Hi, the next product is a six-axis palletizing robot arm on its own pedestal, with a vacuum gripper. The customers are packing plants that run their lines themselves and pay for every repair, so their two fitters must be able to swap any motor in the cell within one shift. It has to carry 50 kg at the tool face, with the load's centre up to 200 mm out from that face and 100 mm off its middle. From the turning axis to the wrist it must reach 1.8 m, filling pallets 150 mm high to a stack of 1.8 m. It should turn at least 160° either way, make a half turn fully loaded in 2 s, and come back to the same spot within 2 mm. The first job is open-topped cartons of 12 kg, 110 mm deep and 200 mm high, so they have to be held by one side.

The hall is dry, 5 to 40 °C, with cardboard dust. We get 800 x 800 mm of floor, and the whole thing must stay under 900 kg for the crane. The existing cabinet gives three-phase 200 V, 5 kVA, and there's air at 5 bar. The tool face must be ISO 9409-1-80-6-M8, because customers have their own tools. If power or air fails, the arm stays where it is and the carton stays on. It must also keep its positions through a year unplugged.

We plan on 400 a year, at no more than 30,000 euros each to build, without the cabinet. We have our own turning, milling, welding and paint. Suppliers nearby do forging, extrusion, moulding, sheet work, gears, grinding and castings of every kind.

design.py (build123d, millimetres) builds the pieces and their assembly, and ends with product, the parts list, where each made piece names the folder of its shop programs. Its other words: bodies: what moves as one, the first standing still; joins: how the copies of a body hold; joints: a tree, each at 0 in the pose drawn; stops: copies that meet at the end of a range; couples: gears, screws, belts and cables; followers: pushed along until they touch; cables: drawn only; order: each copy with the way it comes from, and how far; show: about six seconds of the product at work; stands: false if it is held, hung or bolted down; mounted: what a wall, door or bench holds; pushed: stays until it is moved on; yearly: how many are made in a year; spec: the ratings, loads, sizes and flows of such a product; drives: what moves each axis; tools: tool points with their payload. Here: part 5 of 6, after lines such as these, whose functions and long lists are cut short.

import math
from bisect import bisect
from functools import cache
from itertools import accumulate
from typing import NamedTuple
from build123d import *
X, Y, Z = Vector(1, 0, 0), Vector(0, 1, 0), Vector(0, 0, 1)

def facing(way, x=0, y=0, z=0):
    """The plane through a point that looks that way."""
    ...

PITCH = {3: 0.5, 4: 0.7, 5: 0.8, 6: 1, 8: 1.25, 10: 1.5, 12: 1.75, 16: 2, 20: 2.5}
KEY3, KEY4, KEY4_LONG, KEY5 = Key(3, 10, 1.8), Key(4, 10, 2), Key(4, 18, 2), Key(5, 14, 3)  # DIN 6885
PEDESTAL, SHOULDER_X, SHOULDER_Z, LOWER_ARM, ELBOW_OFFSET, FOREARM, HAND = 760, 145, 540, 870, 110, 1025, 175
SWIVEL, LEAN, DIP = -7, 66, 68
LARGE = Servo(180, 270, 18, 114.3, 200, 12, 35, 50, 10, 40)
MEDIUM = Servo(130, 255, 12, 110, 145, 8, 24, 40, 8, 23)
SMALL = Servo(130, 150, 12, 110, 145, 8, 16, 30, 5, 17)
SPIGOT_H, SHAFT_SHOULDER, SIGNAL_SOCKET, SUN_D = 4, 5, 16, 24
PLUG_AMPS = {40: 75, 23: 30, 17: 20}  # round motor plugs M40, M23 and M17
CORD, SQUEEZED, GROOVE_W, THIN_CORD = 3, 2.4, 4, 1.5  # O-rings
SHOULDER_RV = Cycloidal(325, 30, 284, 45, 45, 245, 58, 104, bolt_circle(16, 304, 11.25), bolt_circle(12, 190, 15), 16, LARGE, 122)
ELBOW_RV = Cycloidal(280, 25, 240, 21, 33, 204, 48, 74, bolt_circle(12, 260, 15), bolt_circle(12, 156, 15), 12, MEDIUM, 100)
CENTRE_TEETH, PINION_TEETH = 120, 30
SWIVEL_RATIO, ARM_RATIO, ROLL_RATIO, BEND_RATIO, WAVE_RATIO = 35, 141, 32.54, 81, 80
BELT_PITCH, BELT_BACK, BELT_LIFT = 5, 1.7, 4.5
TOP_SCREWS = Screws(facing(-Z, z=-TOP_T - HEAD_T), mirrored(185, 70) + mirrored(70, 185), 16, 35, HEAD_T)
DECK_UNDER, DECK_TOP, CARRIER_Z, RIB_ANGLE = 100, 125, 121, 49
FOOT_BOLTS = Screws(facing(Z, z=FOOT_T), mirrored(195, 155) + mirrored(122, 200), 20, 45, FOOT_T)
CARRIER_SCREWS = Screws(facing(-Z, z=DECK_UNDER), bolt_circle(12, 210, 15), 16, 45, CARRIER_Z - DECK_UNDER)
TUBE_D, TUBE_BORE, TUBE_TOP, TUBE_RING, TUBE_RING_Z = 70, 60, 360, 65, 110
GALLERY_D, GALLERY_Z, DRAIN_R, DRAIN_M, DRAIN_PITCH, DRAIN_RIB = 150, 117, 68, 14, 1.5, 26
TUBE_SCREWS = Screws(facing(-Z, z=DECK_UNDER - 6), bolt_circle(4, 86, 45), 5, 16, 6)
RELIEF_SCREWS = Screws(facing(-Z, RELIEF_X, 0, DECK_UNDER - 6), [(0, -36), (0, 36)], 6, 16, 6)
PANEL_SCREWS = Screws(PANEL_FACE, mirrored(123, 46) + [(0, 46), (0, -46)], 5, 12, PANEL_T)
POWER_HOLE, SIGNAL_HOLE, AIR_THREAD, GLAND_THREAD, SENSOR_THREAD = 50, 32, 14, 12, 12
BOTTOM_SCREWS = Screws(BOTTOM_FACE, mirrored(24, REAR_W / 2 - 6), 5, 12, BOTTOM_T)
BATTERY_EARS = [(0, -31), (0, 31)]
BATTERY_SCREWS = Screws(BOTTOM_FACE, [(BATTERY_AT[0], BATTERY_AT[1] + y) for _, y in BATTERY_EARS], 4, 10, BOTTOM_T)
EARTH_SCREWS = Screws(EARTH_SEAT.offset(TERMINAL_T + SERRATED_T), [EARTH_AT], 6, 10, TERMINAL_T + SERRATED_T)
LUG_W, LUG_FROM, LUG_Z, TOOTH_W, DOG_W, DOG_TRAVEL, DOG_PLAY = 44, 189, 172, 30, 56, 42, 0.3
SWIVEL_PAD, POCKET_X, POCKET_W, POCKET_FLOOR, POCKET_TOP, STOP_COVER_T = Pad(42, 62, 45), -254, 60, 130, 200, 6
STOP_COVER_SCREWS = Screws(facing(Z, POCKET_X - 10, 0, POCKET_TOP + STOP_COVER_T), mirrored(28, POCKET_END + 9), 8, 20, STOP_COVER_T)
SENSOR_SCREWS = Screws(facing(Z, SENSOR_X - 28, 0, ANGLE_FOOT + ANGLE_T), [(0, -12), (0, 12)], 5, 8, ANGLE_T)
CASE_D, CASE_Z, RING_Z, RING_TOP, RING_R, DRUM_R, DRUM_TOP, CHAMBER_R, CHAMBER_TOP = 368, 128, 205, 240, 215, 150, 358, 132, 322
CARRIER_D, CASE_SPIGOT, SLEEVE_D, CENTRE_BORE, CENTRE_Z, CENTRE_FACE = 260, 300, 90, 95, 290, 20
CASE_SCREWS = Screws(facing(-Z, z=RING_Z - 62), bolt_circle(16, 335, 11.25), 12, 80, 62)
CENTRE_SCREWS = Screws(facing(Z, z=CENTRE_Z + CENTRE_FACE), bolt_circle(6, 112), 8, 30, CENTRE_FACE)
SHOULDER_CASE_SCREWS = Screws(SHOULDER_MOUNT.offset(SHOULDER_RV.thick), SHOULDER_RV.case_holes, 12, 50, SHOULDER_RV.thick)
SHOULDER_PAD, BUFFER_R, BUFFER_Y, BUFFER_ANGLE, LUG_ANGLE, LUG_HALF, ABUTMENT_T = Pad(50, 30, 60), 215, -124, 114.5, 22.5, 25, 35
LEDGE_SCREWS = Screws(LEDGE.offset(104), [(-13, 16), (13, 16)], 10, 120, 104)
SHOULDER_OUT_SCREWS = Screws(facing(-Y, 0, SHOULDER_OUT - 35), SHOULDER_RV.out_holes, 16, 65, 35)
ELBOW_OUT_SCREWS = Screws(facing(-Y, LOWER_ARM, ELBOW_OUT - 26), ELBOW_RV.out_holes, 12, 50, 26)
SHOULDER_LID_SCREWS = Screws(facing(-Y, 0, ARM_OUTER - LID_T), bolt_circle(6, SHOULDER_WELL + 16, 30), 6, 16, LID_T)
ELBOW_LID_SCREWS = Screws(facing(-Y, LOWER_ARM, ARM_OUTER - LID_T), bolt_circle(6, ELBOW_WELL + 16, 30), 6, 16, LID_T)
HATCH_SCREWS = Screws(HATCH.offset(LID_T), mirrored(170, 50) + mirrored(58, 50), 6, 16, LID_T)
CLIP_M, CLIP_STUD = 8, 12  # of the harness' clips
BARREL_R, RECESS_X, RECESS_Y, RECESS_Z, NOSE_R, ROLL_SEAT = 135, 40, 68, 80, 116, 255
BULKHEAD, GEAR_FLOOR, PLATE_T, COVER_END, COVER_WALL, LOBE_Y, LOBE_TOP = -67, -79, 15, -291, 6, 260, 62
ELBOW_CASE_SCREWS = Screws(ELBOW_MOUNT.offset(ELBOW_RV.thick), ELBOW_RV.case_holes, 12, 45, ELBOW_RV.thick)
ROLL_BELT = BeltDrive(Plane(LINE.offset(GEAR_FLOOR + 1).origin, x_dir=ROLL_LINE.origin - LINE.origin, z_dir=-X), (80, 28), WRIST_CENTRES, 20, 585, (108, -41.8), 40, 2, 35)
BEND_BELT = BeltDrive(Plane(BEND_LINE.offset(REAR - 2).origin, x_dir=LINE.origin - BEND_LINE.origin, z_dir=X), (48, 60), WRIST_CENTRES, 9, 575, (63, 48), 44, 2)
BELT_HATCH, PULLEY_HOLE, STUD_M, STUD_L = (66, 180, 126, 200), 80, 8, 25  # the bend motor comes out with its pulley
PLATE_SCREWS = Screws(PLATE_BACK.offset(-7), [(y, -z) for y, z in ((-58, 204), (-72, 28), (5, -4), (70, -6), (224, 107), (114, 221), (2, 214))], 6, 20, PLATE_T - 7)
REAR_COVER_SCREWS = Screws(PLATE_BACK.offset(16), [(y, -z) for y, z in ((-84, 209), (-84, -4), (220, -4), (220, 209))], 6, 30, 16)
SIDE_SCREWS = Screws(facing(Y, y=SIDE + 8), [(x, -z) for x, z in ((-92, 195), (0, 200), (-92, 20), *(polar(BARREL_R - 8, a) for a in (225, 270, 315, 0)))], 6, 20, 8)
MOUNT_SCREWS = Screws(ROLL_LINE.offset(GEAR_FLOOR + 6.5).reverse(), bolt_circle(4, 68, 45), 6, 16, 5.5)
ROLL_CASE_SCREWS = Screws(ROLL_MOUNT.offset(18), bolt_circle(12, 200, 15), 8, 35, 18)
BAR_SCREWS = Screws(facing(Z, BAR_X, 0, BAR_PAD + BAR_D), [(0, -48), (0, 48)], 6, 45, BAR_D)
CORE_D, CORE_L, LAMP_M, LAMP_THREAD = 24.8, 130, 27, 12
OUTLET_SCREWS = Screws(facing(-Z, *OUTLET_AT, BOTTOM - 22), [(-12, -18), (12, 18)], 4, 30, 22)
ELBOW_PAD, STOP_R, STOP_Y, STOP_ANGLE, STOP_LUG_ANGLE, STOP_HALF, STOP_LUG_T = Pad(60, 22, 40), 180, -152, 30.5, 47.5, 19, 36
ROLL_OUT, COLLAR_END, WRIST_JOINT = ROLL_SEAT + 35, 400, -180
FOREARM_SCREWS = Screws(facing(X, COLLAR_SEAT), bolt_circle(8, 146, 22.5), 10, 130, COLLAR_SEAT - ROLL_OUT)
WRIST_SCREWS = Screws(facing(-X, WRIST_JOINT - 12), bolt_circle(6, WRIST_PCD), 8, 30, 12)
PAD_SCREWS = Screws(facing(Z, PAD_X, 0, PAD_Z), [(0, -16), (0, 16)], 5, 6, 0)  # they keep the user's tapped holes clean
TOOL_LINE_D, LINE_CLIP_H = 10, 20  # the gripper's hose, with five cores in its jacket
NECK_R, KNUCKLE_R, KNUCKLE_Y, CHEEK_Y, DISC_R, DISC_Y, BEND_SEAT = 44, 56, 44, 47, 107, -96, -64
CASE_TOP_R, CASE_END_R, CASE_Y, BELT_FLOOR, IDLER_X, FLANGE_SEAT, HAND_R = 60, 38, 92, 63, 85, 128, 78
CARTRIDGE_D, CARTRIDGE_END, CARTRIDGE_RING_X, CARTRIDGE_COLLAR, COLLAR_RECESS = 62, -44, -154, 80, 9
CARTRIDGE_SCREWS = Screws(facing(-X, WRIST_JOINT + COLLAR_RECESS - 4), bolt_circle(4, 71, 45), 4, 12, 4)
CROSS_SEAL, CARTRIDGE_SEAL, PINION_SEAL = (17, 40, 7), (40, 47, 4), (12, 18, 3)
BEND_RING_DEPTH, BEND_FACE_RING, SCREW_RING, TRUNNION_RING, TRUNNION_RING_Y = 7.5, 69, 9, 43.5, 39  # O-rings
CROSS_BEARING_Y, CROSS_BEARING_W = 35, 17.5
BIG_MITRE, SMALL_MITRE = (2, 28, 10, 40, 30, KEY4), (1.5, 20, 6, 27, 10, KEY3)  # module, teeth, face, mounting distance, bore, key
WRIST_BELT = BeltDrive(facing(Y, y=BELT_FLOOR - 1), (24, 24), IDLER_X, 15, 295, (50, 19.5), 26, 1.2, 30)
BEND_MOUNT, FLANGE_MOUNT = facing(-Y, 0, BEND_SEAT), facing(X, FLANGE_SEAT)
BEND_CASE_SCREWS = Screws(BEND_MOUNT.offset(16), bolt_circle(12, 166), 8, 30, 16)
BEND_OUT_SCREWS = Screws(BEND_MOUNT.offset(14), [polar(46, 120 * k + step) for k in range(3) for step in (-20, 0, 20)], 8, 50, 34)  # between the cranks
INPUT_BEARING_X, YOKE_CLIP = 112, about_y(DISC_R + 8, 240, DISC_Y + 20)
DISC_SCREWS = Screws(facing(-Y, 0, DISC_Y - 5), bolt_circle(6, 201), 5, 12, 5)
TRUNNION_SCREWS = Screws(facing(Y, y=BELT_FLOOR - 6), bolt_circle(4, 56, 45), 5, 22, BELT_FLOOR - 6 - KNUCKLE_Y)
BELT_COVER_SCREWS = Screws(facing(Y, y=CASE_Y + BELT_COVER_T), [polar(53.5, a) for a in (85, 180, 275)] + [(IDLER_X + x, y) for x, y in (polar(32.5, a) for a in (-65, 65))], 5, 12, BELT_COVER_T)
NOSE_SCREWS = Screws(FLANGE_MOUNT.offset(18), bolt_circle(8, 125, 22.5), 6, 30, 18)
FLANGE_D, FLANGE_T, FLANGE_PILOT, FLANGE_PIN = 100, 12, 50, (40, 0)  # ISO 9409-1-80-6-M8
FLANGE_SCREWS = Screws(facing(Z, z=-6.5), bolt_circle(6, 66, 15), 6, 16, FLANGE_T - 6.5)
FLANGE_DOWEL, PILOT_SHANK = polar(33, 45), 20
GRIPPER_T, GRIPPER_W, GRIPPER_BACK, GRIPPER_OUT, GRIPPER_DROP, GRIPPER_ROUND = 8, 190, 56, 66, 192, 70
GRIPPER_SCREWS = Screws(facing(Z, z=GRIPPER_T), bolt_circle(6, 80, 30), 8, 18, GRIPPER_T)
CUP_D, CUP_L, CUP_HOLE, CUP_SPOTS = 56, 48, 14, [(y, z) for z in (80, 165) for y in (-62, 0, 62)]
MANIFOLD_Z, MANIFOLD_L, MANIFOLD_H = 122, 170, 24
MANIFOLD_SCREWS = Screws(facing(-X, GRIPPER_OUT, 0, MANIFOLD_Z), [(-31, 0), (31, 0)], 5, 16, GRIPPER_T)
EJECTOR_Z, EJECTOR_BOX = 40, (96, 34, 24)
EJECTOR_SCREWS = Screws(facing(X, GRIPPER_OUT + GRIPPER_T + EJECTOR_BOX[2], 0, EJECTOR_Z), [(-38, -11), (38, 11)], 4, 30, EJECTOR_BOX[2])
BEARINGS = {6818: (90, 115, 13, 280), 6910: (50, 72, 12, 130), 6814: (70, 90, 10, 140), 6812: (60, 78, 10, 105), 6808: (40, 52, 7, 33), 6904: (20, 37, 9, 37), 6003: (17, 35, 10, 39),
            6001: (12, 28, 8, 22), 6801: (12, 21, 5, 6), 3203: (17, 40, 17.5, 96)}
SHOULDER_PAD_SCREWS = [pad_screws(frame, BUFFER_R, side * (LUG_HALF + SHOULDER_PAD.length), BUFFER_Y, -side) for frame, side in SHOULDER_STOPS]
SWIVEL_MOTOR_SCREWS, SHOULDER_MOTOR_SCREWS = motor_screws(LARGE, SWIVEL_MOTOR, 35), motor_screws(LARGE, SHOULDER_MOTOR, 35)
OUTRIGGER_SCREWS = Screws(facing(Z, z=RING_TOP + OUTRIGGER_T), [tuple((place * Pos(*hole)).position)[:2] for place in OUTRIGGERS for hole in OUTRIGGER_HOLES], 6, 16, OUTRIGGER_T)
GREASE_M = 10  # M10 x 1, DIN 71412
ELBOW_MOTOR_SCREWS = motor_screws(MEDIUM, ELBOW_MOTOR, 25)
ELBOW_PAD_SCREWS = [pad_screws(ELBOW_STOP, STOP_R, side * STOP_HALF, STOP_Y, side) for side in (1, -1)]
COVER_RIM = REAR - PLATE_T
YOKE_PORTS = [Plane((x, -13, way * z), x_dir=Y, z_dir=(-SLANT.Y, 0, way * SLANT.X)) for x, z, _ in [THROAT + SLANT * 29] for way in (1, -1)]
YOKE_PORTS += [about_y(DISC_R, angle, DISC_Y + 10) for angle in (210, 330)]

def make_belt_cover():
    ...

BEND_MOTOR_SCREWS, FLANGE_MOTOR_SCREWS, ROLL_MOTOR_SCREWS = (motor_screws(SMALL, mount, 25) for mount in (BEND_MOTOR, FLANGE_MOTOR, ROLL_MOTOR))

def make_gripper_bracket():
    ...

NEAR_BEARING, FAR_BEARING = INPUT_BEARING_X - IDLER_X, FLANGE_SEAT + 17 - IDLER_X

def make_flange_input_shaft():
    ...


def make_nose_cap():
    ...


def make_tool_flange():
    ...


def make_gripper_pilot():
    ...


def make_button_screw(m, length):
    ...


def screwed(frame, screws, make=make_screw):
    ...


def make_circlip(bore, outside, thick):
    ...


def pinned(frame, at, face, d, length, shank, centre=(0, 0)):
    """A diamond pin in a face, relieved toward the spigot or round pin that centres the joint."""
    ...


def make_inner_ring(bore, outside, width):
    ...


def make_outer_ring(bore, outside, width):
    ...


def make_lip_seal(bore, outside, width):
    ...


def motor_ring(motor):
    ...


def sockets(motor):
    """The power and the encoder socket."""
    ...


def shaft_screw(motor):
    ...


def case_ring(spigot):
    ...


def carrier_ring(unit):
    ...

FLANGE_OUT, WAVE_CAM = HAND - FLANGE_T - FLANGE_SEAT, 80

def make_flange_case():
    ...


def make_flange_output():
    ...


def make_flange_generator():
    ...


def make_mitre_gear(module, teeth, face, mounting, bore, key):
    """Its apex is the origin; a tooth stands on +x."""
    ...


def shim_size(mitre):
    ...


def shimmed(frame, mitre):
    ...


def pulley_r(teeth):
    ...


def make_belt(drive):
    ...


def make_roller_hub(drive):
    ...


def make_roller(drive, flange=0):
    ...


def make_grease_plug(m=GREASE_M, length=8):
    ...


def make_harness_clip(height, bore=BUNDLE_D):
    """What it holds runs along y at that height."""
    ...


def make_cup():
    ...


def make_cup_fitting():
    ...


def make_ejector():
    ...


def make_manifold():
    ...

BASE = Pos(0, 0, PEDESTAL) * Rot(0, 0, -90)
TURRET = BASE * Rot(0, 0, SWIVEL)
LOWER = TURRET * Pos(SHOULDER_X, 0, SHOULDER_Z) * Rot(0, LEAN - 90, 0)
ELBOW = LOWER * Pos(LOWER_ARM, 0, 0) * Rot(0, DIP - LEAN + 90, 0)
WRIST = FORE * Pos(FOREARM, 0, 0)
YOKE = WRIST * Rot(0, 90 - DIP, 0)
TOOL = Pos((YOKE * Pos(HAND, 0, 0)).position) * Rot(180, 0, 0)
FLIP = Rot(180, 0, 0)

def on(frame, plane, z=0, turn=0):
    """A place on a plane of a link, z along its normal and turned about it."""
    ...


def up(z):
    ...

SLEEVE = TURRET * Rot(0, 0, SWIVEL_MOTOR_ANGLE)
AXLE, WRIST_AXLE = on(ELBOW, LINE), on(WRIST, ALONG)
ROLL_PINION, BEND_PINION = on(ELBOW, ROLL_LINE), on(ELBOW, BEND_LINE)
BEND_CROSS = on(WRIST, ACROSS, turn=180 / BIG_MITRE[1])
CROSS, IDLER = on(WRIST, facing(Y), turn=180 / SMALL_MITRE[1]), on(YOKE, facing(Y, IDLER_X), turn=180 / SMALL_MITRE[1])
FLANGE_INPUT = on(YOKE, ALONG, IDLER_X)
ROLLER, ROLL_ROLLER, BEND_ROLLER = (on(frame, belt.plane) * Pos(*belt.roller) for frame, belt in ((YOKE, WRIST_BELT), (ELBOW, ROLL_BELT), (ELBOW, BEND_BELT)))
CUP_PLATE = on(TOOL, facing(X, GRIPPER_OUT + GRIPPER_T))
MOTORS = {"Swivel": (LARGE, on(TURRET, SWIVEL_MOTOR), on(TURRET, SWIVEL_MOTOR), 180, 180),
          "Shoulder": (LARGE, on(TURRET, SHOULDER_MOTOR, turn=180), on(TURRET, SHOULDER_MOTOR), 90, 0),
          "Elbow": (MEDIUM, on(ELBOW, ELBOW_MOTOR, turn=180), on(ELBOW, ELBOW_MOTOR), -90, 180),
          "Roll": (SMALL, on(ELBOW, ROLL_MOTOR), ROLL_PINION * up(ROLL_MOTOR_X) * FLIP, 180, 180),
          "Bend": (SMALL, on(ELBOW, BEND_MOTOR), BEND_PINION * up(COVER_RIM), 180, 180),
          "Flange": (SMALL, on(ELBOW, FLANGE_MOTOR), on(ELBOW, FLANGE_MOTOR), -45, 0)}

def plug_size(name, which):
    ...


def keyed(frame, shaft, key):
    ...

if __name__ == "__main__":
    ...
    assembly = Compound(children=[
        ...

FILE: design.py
        CROSS * up(BELT_FLOOR - 10) * make_outer_ring(*BEARINGS[6814][:3]),  # Support bearing outer ring-1
        IDLER * up(CROSS_BEARING_Y) * make_outer_ring(*BEARINGS[3203][:3]),  # Idler shaft bearing outer ring-1

        IDLER * up(CROSS_BEARING_Y + CROSS_BEARING_W) * make_circlip(35, 42.5, 1.75),  # Idler shaft bore circlip-1
        IDLER * up(BELT_FLOOR) * FLIP * make_lip_seal(*CROSS_SEAL),  # Idler shaft seal-1
        *[on(YOKE, port) * make_grease_plug() for port in YOKE_PORTS],  # Yoke grease plug
        ROLLER * make_roller_hub(WRIST_BELT),  # Roller hub-1
        *screwed(YOKE, WRIST_BELT.screws),  # Roller screw with thread lock
        on(YOKE, WRIST_BELT.plane) * make_belt(WRIST_BELT),  # Belt-1
        on(YOKE, YOKE_CLIP, turn=90) * make_harness_clip(LINE_CLIP_H, TOOL_LINE_D),  # Yoke clip-1
        FLANGE_INPUT * up(NEAR_BEARING) * make_outer_ring(*BEARINGS[6904][:3]),  # Flange near bearing outer ring-1
        on(YOKE, facing(Y), CASE_Y) * make_belt_cover(),  # Belt cover-1
        *screwed(YOKE, BELT_COVER_SCREWS, make_button_screw),  # Belt cover screw
        on(YOKE, FLANGE_MOUNT) * make_flange_case(),  # Flange case-1
        on(YOKE, FLANGE_MOUNT) * make_nose_cap(),  # Nose cap-1
        *screwed(YOKE, NOSE_SCREWS),  # Nose screw
        on(YOKE, FLANGE_MOUNT, FLANGE_OUT - 0.5) * FLIP * make_lip_seal(95, 110, 9),  # Flange seal-1
        ROLLER * make_roller(WRIST_BELT),  # Roller-1
        on(YOKE, FLANGE_MOUNT) * make_flange_generator(),  # Flange wave generator-1
        FLANGE_INPUT * make_flange_input_shaft(),  # Flange input shaft-1
        *keyed(FLANGE_INPUT, "flange input shaft", KEY3),  # Flange mitre key
        *keyed(FLANGE_INPUT, "flange input shaft", KEY5),  # Flange generator key
        FLANGE_INPUT * make_mitre_gear(*SMALL_MITRE),  # Flange mitre gear-1
        shimmed(FLANGE_INPUT, SMALL_MITRE),  # Flange gear shim-1
        FLANGE_INPUT * up(NEAR_BEARING) * make_inner_ring(*BEARINGS[6904][:3]),  # Flange near bearing inner ring-1
        FLANGE_INPUT * up(FAR_BEARING) * make_inner_ring(*BEARINGS[6001][:3]),  # Flange far bearing inner ring-1
        TOOL * up(FLANGE_SEAT - HAND) * make_flange_output(),  # Flange output-1
        FLANGE_INPUT * up(FAR_BEARING) * make_outer_ring(*BEARINGS[6001][:3]),  # Flange far bearing outer ring-1
        TOOL * make_tool_flange(),  # Tool flange-1
        *screwed(TOOL, FLANGE_SCREWS),  # Tool flange screw
        pinned(TOOL, FLANGE_DOWEL, -FLANGE_T, 8, 16, 8),  # Tool flange dowel-1
        pinned(TOOL, FLANGE_PIN, 0, 8, 16, 8),  # Gripper dowel-1
        TOOL * make_gripper_bracket(),  # Gripper bracket-1
        TOOL * make_gripper_pilot(),  # Gripper pilot-1
        *screwed(TOOL, GRIPPER_SCREWS),  # Gripper screw
        *[CUP_PLATE * Pos(*spot, -GRIPPER_T) * FLIP * make_cup() for spot in CUP_SPOTS],  # Suction cup
        *[CUP_PLATE * Pos(*spot) * make_cup_fitting() for spot in CUP_SPOTS],  # Cup fitting
        CUP_PLATE * Pos(0, EJECTOR_Z) * make_ejector(),  # Ejector-1
        *screwed(TOOL, EJECTOR_SCREWS),  # Ejector screw
        CUP_PLATE * Pos(0, MANIFOLD_Z) * make_manifold(),  # Manifold-1
        *screwed(TOOL, MANIFOLD_SCREWS),  # Manifold screw
    ])


# ---------------------------------------------------------------- the product

LIGHT_GREY, DARK_GREY, STEEL = "#b9bfd2 paint", "#686c7c paint", 0.00785
# The swivel's, shoulder's and elbow's motors shut a grease room each, and come with their maker's oil seal on the shaft
SERVOS = {LARGE: ("AC servo motor 200 V 4 kW 25.5 N m, 4500 rpm, with shaft oil seal, 43 N m brake 24 V and absolute encoder", 23000),
          MEDIUM: ("AC servo motor 200 V 2.4 kW 11.5 N m, 4500 rpm, with shaft oil seal, 20 N m brake 24 V and absolute encoder", 13000),
          SMALL: ("AC servo motor 200 V 0.85 kW 5.4 N m, 5000 rpm, with 10 N m brake 24 V and absolute encoder", 7000)}
REDUCERS = {"swivel": "hollow cycloidal reducer RV-200C, 35:1, with angular contact main bearings", "shoulder": "cycloidal reducer RV-320E, 141:1, with angular contact main bearings",
            "elbow": "cycloidal reducer RV-160E, 141:1, with angular contact main bearings", "roll": "hollow cycloidal reducer RV-50C, 32.54:1, with angular contact main bearings for 1764 N m",
            "bend": "flat cycloidal reducer size 42 with through holes, 81:1, with angular contact main bearings", "flange": "strain wave reducer size 32, 80:1, with crossed roller bearing"}


def made(folder, material, finish):
    return {"folder": folder, "material": material, "finish": finish}


def bought(name, finish, grams, **more):
    return {"bought": name, "finish": finish, "grams": grams, **more}


def diamond_pin(d, length, grams):
    return bought(f"diamond locating pin {d} p6/g6 x {length}, hardened and ground", "bright steel", grams)


def thread(is_male, d, pitch, start, end):
    return {"male": is_male, "d": d, "pitch": pitch, "from": list(start), "to": list(end)}


def male(d, pitch, start, end):
    return thread(True, d, pitch, (0, 0, start), (0, 0, end))


def female(d, pitch, start, end):
    return thread(False, d, pitch, (0, 0, start), (0, 0, end))


def holes(m, points, start, end):
    return [thread(False, m, PITCH[m], (*point, start), (*point, end)) for point in points]


def screw(screws, standard="ISO4762"):
    return {"bought": f"{standard} M{screws.m}x{screws.length}"}


def o_ring(bore, cord=CORD):
    return {"bought": f"ORING {bore}x{cord}"}


def lip_seal(size, grams):
    return bought("lip seal {}x{}x{} NBR".format(*size), "black rubber", grams, material="rubber NBR")


def shim(mitre):
    bore, outside, thick = shim_size(mitre)
    return bought(f"shim ring {bore}x{outside}x{thick}, from a set in steps of 0.05", "steel", round(STEEL * math.pi / 4 * (outside ** 2 - bore ** 2) * thick, 1))


def key(size):
    return bought(f"parallel key DIN 6885 {size.width}x{size.width}x{size.length}", "steel", round(STEEL * 0.9 * size.width ** 2 * size.length, 1))


def bearing(number, share):
    bore, outside, width, grams = BEARINGS[number]
    return bought(f"ball bearing {number}-2RS{' C3' * (bore <= 20)} {bore}x{outside}x{width}", "steel", round(grams * share, 1))


def circlip(name, bore, outside, thick):
    return bought(f"circlip {name}", "blackened steel", round(STEEL * 0.75 * (outside ** 2 - bore ** 2) * thick, 1), material="spring steel", flexible=True)


def buffer(pad):
    return bought(f"polyurethane buffer block {pad.wide}x{pad.high}x{pad.length}, 95 Shore A, on a bonded steel washer", "black rubber", round(0.0012 * math.prod(pad)))


def pulley(belt, which, grams):
    return bought(f"toothed pulley HTD 5M, {belt.teeth[which]} teeth, {belt.width} wide", "aluminium", grams)


def toothed_belt(belt):
    return bought(f"toothed belt HTD {belt.length}-5M-{belt.width}", "black rubber", round(0.004 * belt.length * belt.width), material="rubber CR")


def roller(belt, ring=False, **more):
    """The outer ring with its bearings, or else the hub."""
    kind = "eccentric tension roller" if belt.screw else f"flanged tension roller with eccentric M{STUD_M} stud"
    grams = (belt.width + 1) * (0.0035 * belt.roller_d ** 2 if ring else 1.1 if belt.screw else 2.6)
    return bought(f"{kind} {belt.roller_d}x{belt.width + 1} on sealed ball bearings", "steel", round(grams), **more)


def servo(name, part):
    motor = MOTORS[name][0]
    title, grams = SERVOS[motor]
    power, signal = sockets(motor)
    m = shaft_screw(motor)
    threads = {"stator": [thread(True, motor.socket, 1, power.origin, power.offset(9).origin)], "encoder": [thread(True, SIGNAL_SOCKET, 1, signal.origin, signal.offset(9).origin)],
               "rotor": holes(m, [(0, 0)], motor.reach, motor.reach - 3 * m), "brake": []}[part]
    return bought(title, "steel" if part == "rotor" else "#1c1c20 paint", round(grams * {"stator": 0.6, "rotor": 0.2, "brake": 0.15, "encoder": 0.05}[part]), threads=threads)


def plug(name, which):
    d = plug_size(name, which)
    title = "keyed angled encoder plug, 10 poles" if which else f"keyed angled power and brake plug M{d}, 6 poles, 630 V {PLUG_AMPS[d]} A"
    return bought(title, "#26262a paint", round(0.2 * d ** 2), threads=[female(d, 1, 0, 10)])


# The pieces of each body: how many, and how they are made or bought
# The foundry brings A356 to T6 before it is machined, and 42CrMo4 is bought quenched and tempered
PIECES = {
    "base": {
        "Floor plate": (1, made("floor_plate", "mild steel S235", DARK_GREY)),
        "Column": (1, made("column", "mild steel S235", DARK_GREY)),
        "Gusset": (4, made("gusset", "mild steel S235", DARK_GREY)),
        "Head plate": (1, made("head_plate", "mild steel S235", DARK_GREY)),
        "Top plate": (1, made("top_plate", "mild steel S235", DARK_GREY)),
        "Top plate screw": (8, screw(TOP_SCREWS)),
        "Base": (1, made("base", "ductile iron", DARK_GREY)),
        "Foot bolt": (8, screw(FOOT_BOLTS)),
        "Foot dowel": (1, {"bought": "ISO2338 12x30"}),
        "Foot diamond pin": (1, diamond_pin(12, 30, 22)),
        "Swivel drain plug": (1, bought("drain plug DIN 906 M14x1.5", "zinc steel", 9, threads=[male(DRAIN_M, DRAIN_PITCH, 0, -10)])),
        "Swivel carrier": (1, bought(REDUCERS["swivel"], "steel", 26000, threads=holes(16, CARRIER_SCREWS.points, CARRIER_Z, CARRIER_Z + 30))),
        "Swivel carrier O-ring": (1, o_ring(160)),
        "Swivel carrier screw": (12, screw(CARRIER_SCREWS)),
        "Swivel carrier dowel": (1, diamond_pin(10, 24, 12)),
        "Cable tube": (1, made("cable_tube", "mild steel S235", "blackened steel")),
        "Cable tube screw": (4, screw(TUBE_SCREWS)),
        "Cable tube O-ring": (1, o_ring(TUBE_RING)),
        "Cable tube grommet": (2, bought("split rubber grommet for a 60 mm hole", "black rubber", 12, material="rubber NBR")),
        "Cord grip": (1, bought("split cord grip block for two leads and a 29 mm bundle", "black plastic", 70)),
        "Cord grip screw": (2, screw(RELIEF_SCREWS)),
        "Earth terminal": (1, bought("crimped ring terminal M6 for 6 mm2", "zinc steel", 3)),
        "Earth washer": (1, bought("serrated lock washer DIN 6798 M6", "zinc steel", 0.4)),
        "Earth screw": (1, screw(EARTH_SCREWS)),
        "Swivel buffer": (2, buffer(SWIVEL_PAD)),
        "Stop cover": (1, made("stop_cover", "mild steel S235", DARK_GREY)),
        "Stop cover screw": (4, screw(STOP_COVER_SCREWS)),
        "Connector plate": (1, made("connector_plate", "steel DC01", "zinc steel")),
        "Connector plate screw": (6, screw(PANEL_SCREWS)),
        "Power socket": (1, bought("jam nut power socket M50, 7 poles 600 V 80 A and 4 brake poles", "zinc steel", 330, threads=[male(POWER_HOLE, 1.5, 0, -22)])),
        "Arm power socket": (1, bought("jam nut power socket M50, 4 poles 600 V 46 A and 17 poles 23 A", "zinc steel", 330, threads=[male(POWER_HOLE, 1.5, 0, -22)])),
        "Power socket nut": (2, bought("lock nut M50x1.5", "zinc steel", 28, threads=[female(POWER_HOLE, 1.5, 0, 5)])),
        "Signal socket": (1, bought("jam nut encoder socket, 48 poles", "zinc steel", 130, threads=[male(SIGNAL_HOLE, 1.5, 0, -22)])),
        "Signal socket nut": (1, bought("lock nut M32x1.5", "zinc steel", 20, threads=[female(SIGNAL_HOLE, 1.5, 0, 5)])),
        "Air inlet": (1, bought("push-in bulkhead union M14x1 for 8 mm hose", "chrome", 25, threads=[male(AIR_THREAD, 1, 0, -12)])),
        "Sensor gland": (1, bought("cable gland M12x1.5", "chrome", 15, threads=[male(GLAND_THREAD, 1.5, 0, -12)])),
        "Air inlet nut": (1, bought("lock nut M14x1", "chrome", 6, threads=[female(AIR_THREAD, 1, 0, 5)])),
        "Sensor gland nut": (1, bought("lock nut M12x1.5", "chrome", 6, threads=[female(GLAND_THREAD, 1.5, 0, 5)])),
        "Bottom cover": (1, made("bottom_cover", "steel DC01", "zinc steel")),
        "Bottom cover screw": (4, screw(BOTTOM_SCREWS)),
        "Standoff": (4, {"bought": "STANDOFF M3x8"}),
        "Battery board": (1, made("battery_board", "FR4", "green plastic")),
        "Board screw": (4, {"bought": "ISO4762 M3x6"}),
        "Battery": (1, bought("primary lithium battery pack 3.6 V 5 Ah, fused", "#2f62b0 plastic", 40)),
        "Battery clip": (1, bought("battery clip for two AA cells, with brass inserts", "black plastic", 12, threads=holes(4, BATTERY_EARS, 0, 9))),
        "Battery clip screw": (2, screw(BATTERY_SCREWS)),
        "Sensor angle": (1, made("sensor_angle", "steel DC01", DARK_GREY)),
        "Sensor angle screw": (2, screw(SENSOR_SCREWS)),
        "Zone sensor": (1, bought("inductive proximity sensor M12x1, 24 V, 6 mm", "chrome", 30, threads=[male(SENSOR_THREAD, 1, 14, -30)])),
        "Sensor nut": (2, bought("lock nut M12x1", "chrome", 5, threads=[female(SENSOR_THREAD, 1, 0, 5)])),
    },
    "stop dog": {
        "Stop dog": (1, made("stop_dog", "alloy steel 42CrMo4", "blackened steel")),
    },
    "turret": {
        "Turret": (1, made("turret", "ductile iron", LIGHT_GREY)),
        "Swivel case": (1, bought(REDUCERS["swivel"], LIGHT_GREY, 27000)),
        "Swivel case O-ring": (1, o_ring(CASE_SPIGOT - 5)),
        "Swivel case screw": (16, screw(CASE_SCREWS)),
        "Sleeve bearing outer ring": (1, bearing(6818, 0.7)),
        "Cable tube seal": (1, bought("lip seal DIN 3760 70x92x12 NBR", "black rubber", 44, material="rubber NBR")),
        "Swivel stator": (1, servo("Swivel", "stator")),
        "Swivel brake": (1, servo("Swivel", "brake")),
        "Swivel encoder": (1, servo("Swivel", "encoder")),
        "Swivel power plug": (1, plug("Swivel", 0)),
        "Swivel encoder plug": (1, plug("Swivel", 1)),
        "Swivel motor screw": (4, screw(SWIVEL_MOTOR_SCREWS)),
        "Swivel motor O-ring": (1, o_ring(motor_ring(MOTORS["Swivel"][0]))),
        "Shoulder stator": (1, servo("Shoulder", "stator")),
        "Shoulder brake": (1, servo("Shoulder", "brake")),
        "Shoulder encoder": (1, servo("Shoulder", "encoder")),
        "Shoulder power plug": (1, plug("Shoulder", 0)),
        "Shoulder encoder plug": (1, plug("Shoulder", 1)),
        "Shoulder motor screw": (4, screw(SHOULDER_MOTOR_SCREWS)),
        "Shoulder motor O-ring": (1, o_ring(motor_ring(MOTORS["Shoulder"][0]))),
        "Shoulder case": (1, bought(REDUCERS["shoulder"], LIGHT_GREY, 15000)),
        "Shoulder case O-ring": (1, o_ring(case_ring(SHOULDER_RV.spigot))),
        "Shoulder case screw": (16, screw(SHOULDER_CASE_SCREWS)),
        "Shoulder buffer": (2, buffer(SHOULDER_PAD)),
        "Shoulder buffer screw": (2, screw(SHOULDER_PAD_SCREWS[0])),
        "Lifting block": (1, made("lifting_block", "mild steel S235", LIGHT_GREY)),
        "Lifting block screw": (2, screw(LEDGE_SCREWS)),
        "Eyebolt": (1, bought("eyebolt DIN 580 M20", LIGHT_GREY, 450, threads=[male(20, PITCH[20], 0, -30)])),
        "Zone cam": (2, made("zone_cam", "steel DC01", "#8c1420 paint")),
        "Zone cam screw with thread lock": (4, {"bought": "ISO7380 M4x12"}),
        "Outrigger": (2, made("outrigger", "mild steel S235", LIGHT_GREY)),
        "Outrigger screw": (4, screw(OUTRIGGER_SCREWS)),
        "Harness clamp": (1, bought("split cable clamp block for a 29 mm bundle", "black plastic", 60)),
        "Harness clamp screw": (2, {"bought": "ISO4762 M6x40"}),
        "Junction box": (1, bought("junction box IP65 120x80x100 with two rails of terminals and cable glands, 600 V 76 A", LIGHT_GREY, 1100)),
        "Junction box screw": (2, {"bought": "ISO4762 M6x10"}),
        "Turret grease nipple": (2, bought("grease nipple DIN 71412 M10x1", "zinc steel", 8, threads=[male(GREASE_M, 1, 0, -6)])),
        "Turret grease plug": (2, bought("grease plug DIN 906 M10x1", "zinc steel", 3, threads=[male(GREASE_M, 1, 0, -8)])),
    },
    "swivel sleeve": {
        "Sun sleeve": (1, bought(REDUCERS["swivel"], "steel", 3000, threads=holes(8, CENTRE_SCREWS.points, CENTRE_Z, CENTRE_Z - 14))),
        "Centre gear": (1, made("centre_gear", "case-hardening steel 16MnCr5", "steel")),
        "Centre gear screw with thread lock": (6, screw(CENTRE_SCREWS)),
        "Sleeve bearing inner ring": (1, bearing(6818, 0.3)),
    },
    "swivel rotor": {
        "Swivel rotor": (1, servo("Swivel", "rotor")),
        "Swivel pinion": (1, made("swivel_pinion", "case-hardening steel 16MnCr5", "steel")),
        "Pinion washer": (1, bought("shaft end washer 9x42x5", "blackened steel", 50)),
        "Pinion screw with thread lock": (1, {"bought": "ISO4762 M8x70"}),
    },
    "shoulder rotor": {
        "Shoulder rotor": (1, servo("Shoulder", "rotor")),
        "Shoulder input gear": (1, bought(REDUCERS["shoulder"], "steel", 600)),
        "Shoulder input screw with thread lock": (1, {"bought": "ISO4762 M8x45"}),
    },
    "lower arm": {
        "Lower arm": (1, made("lower_arm", "aluminium A356", LIGHT_GREY)),
        "Shoulder carrier": (1, bought(REDUCERS["shoulder"], "steel", 28700, threads=holes(SHOULDER_RV.out_screw, SHOULDER_RV.out_holes, SHOULDER_RV.out, SHOULDER_RV.out - 30))),
        "Shoulder carrier O-ring": (1, o_ring(carrier_ring(SHOULDER_RV))),
        "Shoulder carrier screw": (12, screw(SHOULDER_OUT_SCREWS)),
        "Shoulder carrier washer": (12, {"bought": "ISO7089 M16"}),
        "Shoulder carrier dowel": (1, diamond_pin(10, 24, 12)),
        "Shoulder lid": (1, made("shoulder_lid", "aluminium 5052-H32", LIGHT_GREY)),
        "Shoulder lid screw": (6, screw(SHOULDER_LID_SCREWS, "ISO7380")),
        "Elbow carrier": (1, bought(REDUCERS["elbow"], "steel", 17000, threads=holes(ELBOW_RV.out_screw, ELBOW_RV.out_holes, ELBOW_RV.out, ELBOW_RV.out - 30))),
        "Elbow carrier O-ring": (1, o_ring(carrier_ring(ELBOW_RV))),
        "Elbow carrier screw": (12, screw(ELBOW_OUT_SCREWS)),
        "Elbow carrier washer": (12, {"bought": "ISO7089 M12"}),
        "Elbow carrier dowel": (1, diamond_pin(10, 24, 12)),
        "Elbow lid": (1, made("elbow_lid", "aluminium 5052-H32", LIGHT_GREY)),
        "Elbow lid screw": (6, screw(ELBOW_LID_SCREWS, "ISO7380")),
        "Grommet": (1, bought("rubber grommet for a 48 mm hole", "black rubber", 12, material="rubber")),
        "Arm grommet": (1, bought("split rubber grommet for a 56 mm hole", "black rubber", 25, material="rubber NBR")),
        "Arm clip": (2, bought("lined hinged cable clamp 29 mm on a long M8 stud", "zinc steel", 70, threads=[male(CLIP_M, PITCH[CLIP_M], 0, -CLIP_STUD)])),
        "Arm loop clip": (1, bought("lined hinged cable clamp 33 mm on an M8 stud", "zinc steel", 40, threads=[male(CLIP_M, PITCH[CLIP_M], 0, -CLIP_STUD)])),
        "Arm cover": (1, made("arm_cover", "aluminium 5052-H32", LIGHT_GREY)),
        "Arm cover screw": (8, screw(HATCH_SCREWS, "ISO7380")),
        "Arm eyebolt": (1, bought("eyebolt DIN 580 M20", LIGHT_GREY, 450, threads=[male(20, PITCH[20], 0, -30)])),
    },
    "elbow housing": {
        "Elbow housing": (1, made("elbow_housing", "aluminium A356", LIGHT_GREY)),
        "Elbow case": (1, bought(REDUCERS["elbow"], LIGHT_GREY, 9000)),
        "Elbow case O-ring": (1, o_ring(case_ring(ELBOW_RV.spigot))),
        "Elbow case screw": (12, screw(ELBOW_CASE_SCREWS)),
        "Elbow stator": (1, servo("Elbow", "stator")),
        "Elbow brake": (1, servo("Elbow", "brake")),
        "Elbow encoder": (1, servo("Elbow", "encoder")),
        "Elbow power plug": (1, plug("Elbow", 0)),
        "Elbow encoder plug": (1, plug("Elbow", 1)),
        "Elbow motor screw": (4, screw(ELBOW_MOTOR_SCREWS)),
        "Elbow motor O-ring": (1, o_ring(motor_ring(MOTORS["Elbow"][0]))),
        "Roll stator": (1, servo("Roll", "stator")),
        "Roll brake": (1, servo("Roll", "brake")),
        "Roll encoder": (1, servo("Roll", "encoder")),
        "Roll power plug": (1, plug("Roll", 0)),
        "Roll encoder plug": (1, plug("Roll", 1)),
        "Roll motor screw": (4, screw(ROLL_MOTOR_SCREWS)),
        "Bend stator": (1, servo("Bend", "stator")),
        "Bend brake": (1, servo("Bend", "brake")),
        "Bend encoder": (1, servo("Bend", "encoder")),
        "Bend power plug": (1, plug("Bend", 0)),
        "Bend encoder plug": (1, plug("Bend", 1)),
        "Bend motor screw": (4, screw(BEND_MOTOR_SCREWS)),
        "Flange stator": (1, servo("Flange", "stator")),
        "Flange brake": (1, servo("Flange", "brake")),
        "Flange encoder": (1, servo("Flange", "encoder")),
        "Flange power plug": (1, plug("Flange", 0)),
        "Flange encoder plug": (1, plug("Flange", 1)),
        "Flange motor screw": (4, screw(FLANGE_MOTOR_SCREWS)),
        "Elbow buffer": (2, buffer(ELBOW_PAD)),
        "Elbow buffer screw": (2, screw(ELBOW_PAD_SCREWS[0])),
        "Roll motor mount": (1, made("roll_motor_mount", "aluminium A356", LIGHT_GREY)),
        "Mount screw": (4, screw(MOUNT_SCREWS)),
        "Roll pinion bearing outer ring": (1, bearing(6003, 0.7)),
        "Roll shaft bearing outer ring": (1, bearing(6910, 0.7)),
        "Roll sleeve seal": (1, bought("lip seal DIN 3760 60x72x8 NBR", "black rubber", 20, material="rubber NBR")),
        "Roll sleeve bearing outer ring": (1, bearing(6812, 0.7)),
        "Roll belt": (1, toothed_belt(ROLL_BELT)),
        "Roll roller hub": (1, roller(ROLL_BELT)),
        "Roll roller screw with thread lock": (1, screw(ROLL_BELT.screws)),
        "Bend belt": (1, toothed_belt(BEND_BELT)),
        "Bend roller stud": (1, roller(BEND_BELT, threads=[thread(True, STUD_M, PITCH[STUD_M], (BEND_BELT.throw, 0, -10), (BEND_BELT.throw, 0, -STUD_L))])),
        "Bend roller washer": (1, {"bought": "ISO7089 M8"}),
        "Bend roller nut with thread lock": (1, {"bought": "ISO4032 M8"}),
        "Motor plate": (1, made("motor_plate", "aluminium 6061-T6", LIGHT_GREY)),
        "Motor plate screw": (7, screw(PLATE_SCREWS)),
        "Motor plate dowel": (2, {"bought": "ISO2338 6x20"}),
        "Bend hub bearing outer ring": (1, bearing(6808, 0.7)),
        "Rear cover": (1, made("rear_cover", "aluminium A356", LIGHT_GREY)),
        "Rear cover screw": (4, screw(REAR_COVER_SCREWS)),
        "Side cover": (1, made("side_cover", "aluminium A356", LIGHT_GREY)),
        "Side cover screw": (7, screw(SIDE_SCREWS, "ISO7380")),
        "Roll case": (1, bought(REDUCERS["roll"], LIGHT_GREY, 4350)),
        "Roll case O-ring": (1, o_ring(case_ring(180))),
        "Roll case screw": (12, screw(ROLL_CASE_SCREWS)),
        "Tool outlet": (1, bought("outlet block that joins an 8 mm hose and a five-core lead to a hybrid tool line", "aluminium", 110)),
        "Tool outlet screw": (2, screw(OUTLET_SCREWS)),
        "Lamp bar": (1, made("lamp_bar", "aluminium 6061-T6", LIGHT_GREY)),
        "Bar core": (1, made("bar_core", "aluminium 6061-T6", "aluminium")),
        "Lamp bar screw with thread lock": (2, screw(BAR_SCREWS, "ISO7380")),
        "Lamp": (1, bought("LED signal lamp M27x1, 24 V 1 W, red", "#e0424c plastic", 30, material="PC", threads=[male(LAMP_M, 1, 0, -LAMP_THREAD)])),
        "Bar plug": (1, bought("tube end plug 32x3.5", "#b9bfd2 plastic", 6, material="TPE")),
        "Lamp lead grommet": (1, bought("rubber grommet for a 14 mm hole", "black rubber", 2, material="rubber")),
        "Elbow grommet": (1, bought("split rubber grommet for a 40 mm hole", "black rubber", 10, material="rubber NBR")),
        "Loop clip": (1, bought("lined hinged cable clamp 33 mm on a short M8 stud", "zinc steel", 35, threads=[male(CLIP_M, PITCH[CLIP_M], 0, -CLIP_STUD)])),
        "Elbow grease nipple": (1, bought("grease nipple DIN 71412 M10x1", "zinc steel", 8, threads=[male(GREASE_M, 1, 0, -6)])),
        "Elbow grease plug": (1, bought("grease plug DIN 906 M10x1", "zinc steel", 3, threads=[male(GREASE_M, 1, 0, -8)])),
        "Roll grease nipple": (1, bought("grease nipple DIN 71412 M10x1", "zinc steel", 8, threads=[male(GREASE_M, 1, 0, -6)])),
        "Roll grease plug": (1, bought("grease plug DIN 906 M10x1", "zinc steel", 3, threads=[male(GREASE_M, 1, 0, -8)])),
    },
    "roll roller": {
        "Roll roller": (1, roller(ROLL_BELT, ring=True)),
    },
    "bend roller": {
        "Bend roller": (1, roller(BEND_BELT, ring=True)),
    },
    "elbow rotor": {
        "Elbow rotor": (1, servo("Elbow", "rotor")),
        "Elbow input gear": (1, bought(REDUCERS["elbow"], "steel", 400)),
        "Elbow input screw with thread lock": (1, {"bought": "ISO4762 M8x45"}),
    },
    "roll rotor": {
        "Roll rotor": (1, servo("Roll", "rotor")),
        "Roll coupling": (1, made("coupling", "alloy steel 42CrMo4", "steel")),
        "Roll set screw with thread lock": (1, {"bought": "ISO4026 M4x6"}),
        "Roll pinion shaft": (1, made("roll_pinion_shaft", "alloy steel 42CrMo4", "steel")),
        "Roll pinion key": (2, key(KEY5)),
        "Roll motor pulley": (1, pulley(ROLL_BELT, 1, 85)),
        "Roll pinion circlip": (1, circlip("DIN 471 16x1", 15.2, 20, 1)),
        "Roll pinion bearing inner ring": (1, bearing(6003, 0.3)),
    },
    "roll input": {
        "Roll shaft": (1, made("roll_shaft", "alloy steel 42CrMo4", "steel")),
        "Roll pulley": (1, pulley(ROLL_BELT, 0, 570)),
        "Roll pulley key": (1, key(KEY4)),
        "Roll sleeve key": (1, key(KEY4_LONG)),
        "Roll shaft bearing inner ring": (1, bearing(6910, 0.3)),
        "Roll sun sleeve": (1, bought(REDUCERS["roll"], "steel", 850)),
        "Roll sleeve bearing inner ring": (1, bearing(6812, 0.3)),
    },
    "bend rotor": {
        "Bend rotor": (1, servo("Bend", "rotor")),
        "Bend motor pulley": (1, pulley(BEND_BELT, 0, 155)),
        "Bend pulley washer": (1, bought("shaft end washer 5.5x22x3", "blackened steel", 8)),
        "Bend pulley screw with thread lock": (1, {"bought": "ISO4762 M5x16"}),
    },
    "bend line": {
        "Bend hub": (1, made("bend_hub", "alloy steel 42CrMo4", "steel")),
        "Bend pulley": (1, pulley(BEND_BELT, 1, 130)),
        "Bend pulley key": (1, key(KEY4)),
        "Bend hub bearing inner ring": (1, bearing(6808, 0.3)),
        "Bend tube": (2, made("bend_tube", "steel C45", "steel")),
        "Bend tube key": (4, key(KEY4_LONG)),
        "Tube sleeve": (1, made("tube_sleeve", "steel C45", "steel")),
        "Needle bearing": (1, bought("drawn cup needle bearing HK 1620-2RS 16x22x20, sealed and greased for life", "steel", 18)),
        "Bend pinion shaft": (1, made("bend_pinion_shaft", "alloy steel 42CrMo4", "steel")),
        "Bend pinion key": (1, key(KEY4)),
        "Bend mitre pinion": (1, bought("hardened mitre gear, module 2, 28 teeth", "steel", 150)),
        "Bend pinion shim": (1, shim(BIG_MITRE)),
        "Bend pinion circlip": (1, circlip("DIN 471 40x1.75", 37.5, 45, 1.75)),
        "Cartridge rear bearing inner ring": (1, bearing(6808, 0.3)),
        "Cartridge front bearing inner ring": (1, bearing(6808, 0.3)),
        "Pinion rear bearing outer ring": (1, bearing(6001, 0.7)),
        "Pinion front bearing outer ring": (1, bearing(6801, 0.7)),
        "Pinion seal": (1, lip_seal(PINION_SEAL, 1)),
    },
    "flange line": {
        "Flange rotor": (1, servo("Flange", "rotor")),
        "Rear coupling": (1, made("coupling", "alloy steel 42CrMo4", "steel")),
        "Rear set screw with thread lock": (1, {"bought": "ISO4026 M4x6"}),
        "Flange shaft": (1, made("flange_shaft", "hardened shaft steel", "steel")),
        "Flange shaft key": (2, key(KEY5)),
        "Front coupling": (1, made("coupling", "alloy steel 42CrMo4", "steel")),
        "Front set screw with thread lock": (2, {"bought": "ISO4026 M4x6"}),
        "Flange pinion shaft": (1, made("flange_pinion_shaft", "alloy steel 42CrMo4", "steel")),
        "Front coupling key": (1, key(KEY5)),
        "Flange pinion key": (1, key(KEY3)),
        "Flange mitre pinion": (1, bought("hardened mitre gear, module 1.5, 20 teeth", "steel", 40)),
        "Flange pinion shim": (1, shim(SMALL_MITRE)),
        "Pinion rear bearing inner ring": (1, bearing(6001, 0.3)),
        "Pinion front bearing inner ring": (1, bearing(6801, 0.3)),
    },

    "forearm": {
        "Roll output": (1, bought(REDUCERS["roll"], "steel", 9400, threads=holes(10, FOREARM_SCREWS.points, ROLL_OUT - ROLL_SEAT, ROLL_OUT - ROLL_SEAT - 25))),
        "Forearm": (1, made("forearm", "aluminium A356", LIGHT_GREY)),
        "Forearm screw": (8, screw(FOREARM_SCREWS)),
        "Forearm washer": (8, {"bought": "ISO7089 M10"}),
        "Forearm dowel": (1, diamond_pin(8, 20, 7)),
        "Forearm clip": (1, bought("lined hose clamp 10 mm on an M8 stud", "zinc steel", 20, threads=[male(CLIP_M, PITCH[CLIP_M], 0, -CLIP_STUD)])),
        "Forearm drain plug": (1, bought("grease plug DIN 906 M10x1", "zinc steel", 3, threads=[male(GREASE_M, 1, 0, -8)])),
        "Pad screw": (2, screw(PAD_SCREWS, "ISO7380")),
        "Wrist housing": (1, made("wrist_housing", "aluminium A356", LIGHT_GREY)),
        "Wrist screw": (6, screw(WRIST_SCREWS)),
        "Wrist washer": (6, {"bought": "ISO7089 M8"}),
        "Wrist dowel": (1, diamond_pin(8, 20, 7)),
        "Wrist grease plug": (2, bought("grease plug DIN 906 M10x1", "zinc steel", 3, threads=[male(GREASE_M, 1, 0, -8)])),
        "Cartridge": (1, made("cartridge", "steel C45", "steel")),
        "Cartridge screw": (4, screw(CARTRIDGE_SCREWS)),
        "Cartridge O-ring": (1, o_ring(case_ring(CARTRIDGE_D))),
        "Cartridge seal": (1, lip_seal(CARTRIDGE_SEAL, 3)),
        "Cartridge rear bearing outer ring": (1, bearing(6808, 0.7)),
        "Cartridge front bearing outer ring": (1, bearing(6808, 0.7)),
        "Bend output": (1, bought(REDUCERS["bend"], "steel", 3700)),
        "Bend output screw": (9, screw(BEND_OUT_SCREWS)),
        "Bend output O-ring": (1, o_ring(BEND_FACE_RING)),
        "Bend screw O-ring": (9, o_ring(SCREW_RING, THIN_CORD)),
        "Bend near bearing outer ring": (1, bearing(6904, 0.7)),
        "Bend far bearing outer ring": (1, bearing(6801, 0.7)),
        "Trunnion": (1, made("trunnion", "steel C45", "steel")),
        "Trunnion screw": (4, screw(TRUNNION_SCREWS)),
        "Trunnion O-ring": (1, o_ring(TRUNNION_RING, THIN_CORD)),
        "Support bearing inner ring": (1, bearing(6814, 0.3)),
        "Cross shaft bearing outer ring": (1, bearing(3203, 0.7)),
        "Cross shaft bore circlip": (1, circlip("DIN 472 40x1.75", 35, 42.5, 1.75)),
        "Cross shaft seal": (1, lip_seal(CROSS_SEAL, 11)),
    },
    "bend input": {
        "Bend input gear": (1, bought(REDUCERS["bend"], "steel", 30)),
        "Bend near bearing inner ring": (1, bearing(6904, 0.3)),
        "Bend far bearing inner ring": (1, bearing(6801, 0.3)),
        "Bend cross shaft": (1, made("bend_cross_shaft", "alloy steel 42CrMo4", "steel")),
        "Bend mitre key": (1, key(KEY4)),
        "Bend input key": (1, key(KEY4)),
        "Bend mitre gear": (1, bought("hardened mitre gear, module 2, 28 teeth", "steel", 150)),
        "Bend gear shim": (1, shim(BIG_MITRE)),
        "Bend shaft circlip": (1, circlip("DIN 471 12x1", 11.5, 15.5, 1)),
    },
    "cross shaft": {
        "Cross shaft": (1, made("cross_shaft", "alloy steel 42CrMo4", "steel")),
        "Cross mitre key": (1, key(KEY3)),
        "Cross pulley key": (1, key(KEY5)),
        "Cross mitre gear": (1, bought("hardened mitre gear, module 1.5, 20 teeth", "steel", 40)),
        "Cross gear shim": (1, shim(SMALL_MITRE)),
        "Cross shaft bearing inner ring": (1, bearing(3203, 0.3)),
        "Cross pulley": (1, pulley(WRIST_BELT, 0, 55)),
        "Cross pulley circlip": (1, circlip("DIN 471 14x1", 13.4, 18, 1)),
    },
    "idler shaft": {
        "Idler shaft": (1, made("cross_shaft", "alloy steel 42CrMo4", "steel")),
        "Idler mitre key": (1, key(KEY3)),
        "Idler pulley key": (1, key(KEY5)),
        "Idler mitre gear": (1, bought("hardened mitre gear, module 1.5, 20 teeth", "steel", 40)),
        "Idler gear shim": (1, shim(SMALL_MITRE)),
        "Idler shaft bearing inner ring": (1, bearing(3203, 0.3)),
        "Idler pulley": (1, pulley(WRIST_BELT, 0, 55)),
        "Idler pulley circlip": (1, circlip("DIN 471 14x1", 13.4, 18, 1)),
    },
    "yoke": {
        "Yoke": (1, made("yoke", "aluminium A356", LIGHT_GREY)),
        "Bend case": (1, bought(REDUCERS["bend"], "steel", 2200)),
        "Bend case O-ring": (1, o_ring(case_ring(146))),
        "Bend case screw": (12, screw(BEND_CASE_SCREWS)),
        "Disc cover": (1, made("disc_cover", "aluminium 6061-T6", LIGHT_GREY)),
        "Disc cover screw": (6, screw(DISC_SCREWS, "ISO7380")),
        "Support bearing outer ring": (1, bearing(6814, 0.7)),
        "Idler shaft bearing outer ring": (1, bearing(3203, 0.7)),
        "Idler shaft bore circlip": (1, circlip("DIN 472 40x1.75", 35, 42.5, 1.75)),
        "Idler shaft seal": (1, lip_seal(CROSS_SEAL, 11)),
        "Yoke grease plug": (4, bought("grease plug DIN 906 M10x1", "zinc steel", 3, threads=[male(GREASE_M, 1, 0, -8)])),
        "Roller hub": (1, roller(WRIST_BELT)),
        "Roller screw with thread lock": (1, screw(WRIST_BELT.screws)),
        "Belt": (1, toothed_belt(WRIST_BELT)),
        "Yoke clip": (1, bought("lined hose clamp 10 mm on an M8 stud", "zinc steel", 20, threads=[male(CLIP_M, PITCH[CLIP_M], 0, -CLIP_STUD)])),
        "Flange near bearing outer ring": (1, bearing(6904, 0.7)),
        "Belt cover": (1, made("belt_cover", "aluminium 5052-H32", LIGHT_GREY)),
        "Belt cover screw": (5, screw(BELT_COVER_SCREWS, "ISO7380")),
        "Flange case": (1, bought(REDUCERS["flange"], "steel", 750)),
        "Nose cap": (1, made("nose_cap", "aluminium 6061-T6", LIGHT_GREY)),
        "Nose screw": (8, screw(NOSE_SCREWS)),
        "Flange seal": (1, bought("lip seal DIN 3760 95x110x9 NBR", "black rubber", 40, material="rubber NBR")),
    },
    "roller": {
        "Roller": (1, roller(WRIST_BELT, ring=True)),
    },
    "flange input": {
        "Flange wave generator": (1, bought(REDUCERS["flange"], "steel", 500)),
        "Flange input shaft": (1, made("flange_input_shaft", "alloy steel 42CrMo4", "steel")),
        "Flange mitre key": (1, key(KEY3)),
        "Flange generator key": (1, key(KEY5)),
        "Flange mitre gear": (1, bought("hardened mitre gear, module 1.5, 20 teeth", "steel", 40)),
        "Flange gear shim": (1, shim(SMALL_MITRE)),
        "Flange near bearing inner ring": (1, bearing(6904, 0.3)),
        "Flange far bearing inner ring": (1, bearing(6001, 0.3)),
    },
    "flange": {
        "Flange output": (1, bought(REDUCERS["flange"], "steel", 1600, threads=holes(6, FLANGE_SCREWS.points, FLANGE_OUT, FLANGE_OUT - 14))),
        "Flange far bearing outer ring": (1, bearing(6001, 0.7)),
        "Tool flange": (1, made("tool_flange", "steel C45", "brass")),
        "Tool flange screw": (6, screw(FLANGE_SCREWS)),
        "Tool flange dowel": (1, diamond_pin(8, 16, 5)),
        "Gripper dowel": (1, diamond_pin(8, 16, 5)),
        "Gripper bracket": (1, made("gripper_bracket", "mild steel S235", "#55504e paint")),
        "Gripper pilot": (1, made("gripper_pilot", "steel C45", "blackened steel")),
        "Gripper screw": (6, screw(GRIPPER_SCREWS)),
        "Suction cup": (6, bought("bellows suction cup 56 mm with M14x1 stud", "#1f2f8f plastic", 45, threads=[male(CUP_HOLE, 1, 0, -20)])),
        "Cup fitting": (6, bought("cup fitting M14x1, 6 mm push-in", "chrome", 30, threads=[female(CUP_HOLE, 1, 0, 14)])),
        "Ejector": (1, bought("compact vacuum ejector 24 V 3 W with normally open suction valve, non-return valve, blow-off valve and vacuum switch", "aluminium", 200)),
        "Ejector screw": (2, screw(EJECTOR_SCREWS)),
        "Manifold": (1, bought("vacuum manifold, 8 mm in, six 6 mm push-in out", "aluminium", 240, threads=holes(5, MANIFOLD_SCREWS.points, 0, 11))),
        "Manifold screw": (2, screw(MANIFOLD_SCREWS)),
    },
}
COUNT = {name: count for pieces in PIECES.values() for name, (count, _) in pieces.items()}


def copies(*names):
    """All copies of the pieces named; a name with its number stands for itself."""
    return [copy for name in names for copy in ([f"{name}-{k + 1}" for k in range(COUNT[name])] if name in COUNT else [name])]


def spot(frame, point=(0, 0, 0)):
    return [round(v, 3) for v in (frame * Pos(*point)).position]


def way(frame, direction=Z):
    return [round(v, 6) for v in (frame * Pos(direction)).position - frame.position]


def hinge(name, carrier, moves, frame, axis=Z, limits=None, now=0):
    joint = {"name": name, "type": "hinge", "on": carrier, "moves": moves, "at": spot(frame), "axis": way(frame, axis)}
    return joint | ({"range": [limit - now for limit in limits]} if limits else {})


JOINTS = [
    hinge("swivel", "base", "turret", TURRET * up(CASE_Z), Z, (-180, 180), SWIVEL),
    hinge("shoulder", "turret", "lower arm", LOWER, Y, (-90, 135), LEAN),
    # Against the lower arm; against the base the controller allows -160 to 280 degrees
    hinge("elbow", "lower arm", "elbow housing", ELBOW, -Y, (-72, 190), LEAN - DIP),
    hinge("roll", "elbow housing", "forearm", AXLE * up(ROLL_SEAT), Z, (-360, 360)),
    hinge("bend", "forearm", "yoke", WRIST, Y, (-125, 125), 90 - DIP),
    hinge("flange", "yoke", "flange", TOOL, Z, (-360, 360), SWIVEL),
    {"name": "stop dog", "type": "slide", "on": "base", "moves": "stop dog", "at": spot(BASE, (POCKET_X, 0, LUG_Z)), "axis": way(BASE, Y), "range": [-DOG_TRAVEL, DOG_TRAVEL]},
    *(hinge(body, carrier, body, frame, axis) for body, carrier, frame, axis in [
        ("swivel sleeve", "turret", SLEEVE * up(CENTRE_Z), Z), ("swivel rotor", "turret", MOTORS["Swivel"][1], -Z),
        ("shoulder rotor", "turret", MOTORS["Shoulder"][1], -Z), ("elbow rotor", "elbow housing", MOTORS["Elbow"][1], Z),
        ("roll input", "elbow housing", AXLE, Z), ("roll rotor", "elbow housing", ROLL_PINION * up(GEAR_FLOOR), Z),
        ("bend input", "forearm", BEND_CROSS * up(-BEND_SEAT), -Z), ("bend line", "forearm", WRIST_AXLE * up(CARTRIDGE_END), Z), ("bend rotor", "elbow housing", BEND_PINION * up(COVER_RIM), Z),
        ("flange input", "yoke", FLANGE_INPUT * up(FLANGE_SEAT - IDLER_X), Z), ("idler shaft", "yoke", IDLER * up(CROSS_BEARING_Y), Z),
        ("cross shaft", "forearm", CROSS * up(CROSS_BEARING_Y), Z), ("flange line", "forearm", WRIST_AXLE * up(-30), Z), ("roller", "yoke", ROLLER * up(BELT_LIFT), Z),
        ("roll roller", "elbow housing", ROLL_ROLLER * up(BELT_LIFT), -Z), ("bend roller", "elbow housing", BEND_ROLLER * up(BELT_LIFT), Z)]),
]


def couple(follows, drive, ratio, follower, driver, **more):
    return {"follows": follows, "drive": drive, "ratio": ratio, "between": [f"{follower}-1", f"{driver}-1"], **more}


# The two lines through the forearm also take up the turn of the roll, and the flange line that of the bend, which the controller adds
# to their motors' angles; the flange rotor turns in a stator on the elbow housing
COUPLES = [
    couple("swivel sleeve", "swivel", -SWIVEL_RATIO, "Sun sleeve", "Swivel carrier", unit=True),
    couple("swivel rotor", "swivel sleeve", -CENTRE_TEETH / PINION_TEETH, "Swivel pinion", "Centre gear"),
    couple("shoulder rotor", "shoulder", ARM_RATIO, "Shoulder input gear", "Shoulder carrier", unit=True),
    couple("elbow rotor", "elbow", -ARM_RATIO, "Elbow input gear", "Elbow carrier", unit=True),
    couple("roll input", "roll", ROLL_RATIO, "Roll sun sleeve", "Roll output", unit=True),
    couple("roll rotor", "roll input", ROLL_BELT.teeth[0] / ROLL_BELT.teeth[1], "Roll motor pulley", "Roll pulley", belt="Roll belt-1"),
    couple("roll roller", "roll input", -2 * pulley_r(ROLL_BELT.teeth[0]) / ROLL_BELT.roller_d, "Roll roller", "Roll pulley", belt="Roll belt-1", crossed=True),
    couple("bend input", "bend", 1 - BEND_RATIO, "Bend input gear", "Bend case", unit=True),
    couple("bend line", "bend input", -1, "Bend mitre pinion", "Bend mitre gear"),
    couple("bend rotor", "bend line", BEND_BELT.teeth[1] / BEND_BELT.teeth[0], "Bend motor pulley", "Bend pulley", belt="Bend belt-1"),
    couple("bend roller", "bend line", -2 * pulley_r(BEND_BELT.teeth[1]) / BEND_BELT.roller_d, "Bend roller", "Bend pulley", belt="Bend belt-1", crossed=True),
    couple("flange input", "flange", -WAVE_RATIO, "Flange wave generator", "Flange output", unit=True),
    couple("idler shaft", "flange input", -1, "Idler mitre gear", "Flange mitre gear"),
    couple("cross shaft", "idler shaft", 1, "Cross pulley", "Idler pulley", belt="Belt-1"),
    couple("roller", "idler shaft", -2 * pulley_r(WRIST_BELT.teeth[1]) / WRIST_BELT.roller_d, "Roller", "Idler pulley", belt="Belt-1", crossed=True),
    couple("flange line", "cross shaft", 1, "Flange mitre pinion", "Cross mitre gear"),
]


def drive(motor, rated, peak, speed, **more):
    return {"joint": motor.lower(), "by": [f"{motor} stator-1", f"{motor} rotor-1"], "rated": rated, "peak": peak, "speed": speed, "brake": True, **more}


def joined(how, pairs):
    return [[copy, f"{other}-1", how] for name, other in pairs for copy in copies(name)]


# Cap screws are class 12.9 and go in with thread lock; those that carry an axis' torque bear on steel or on hard washers. The disc cover and
# the flange reducer's seat have liquid gasket, and through holes into grease have thread sealant
JOINS = [
    # MAG fillet welds
    *joined("weld", [("Column", "Floor plate"), ("Column", "Head plate"), ("Gusset", "Column"), ("Gusset", "Floor plate"), ("Gusset", "Head plate")]),
    ["Top plate-1", "Head plate-1", "glue"],  # a bed of epoxy takes up the welds' warp, and sets before the screws are tightened
    *joined("glue", [("Swivel buffer", "Base")]),
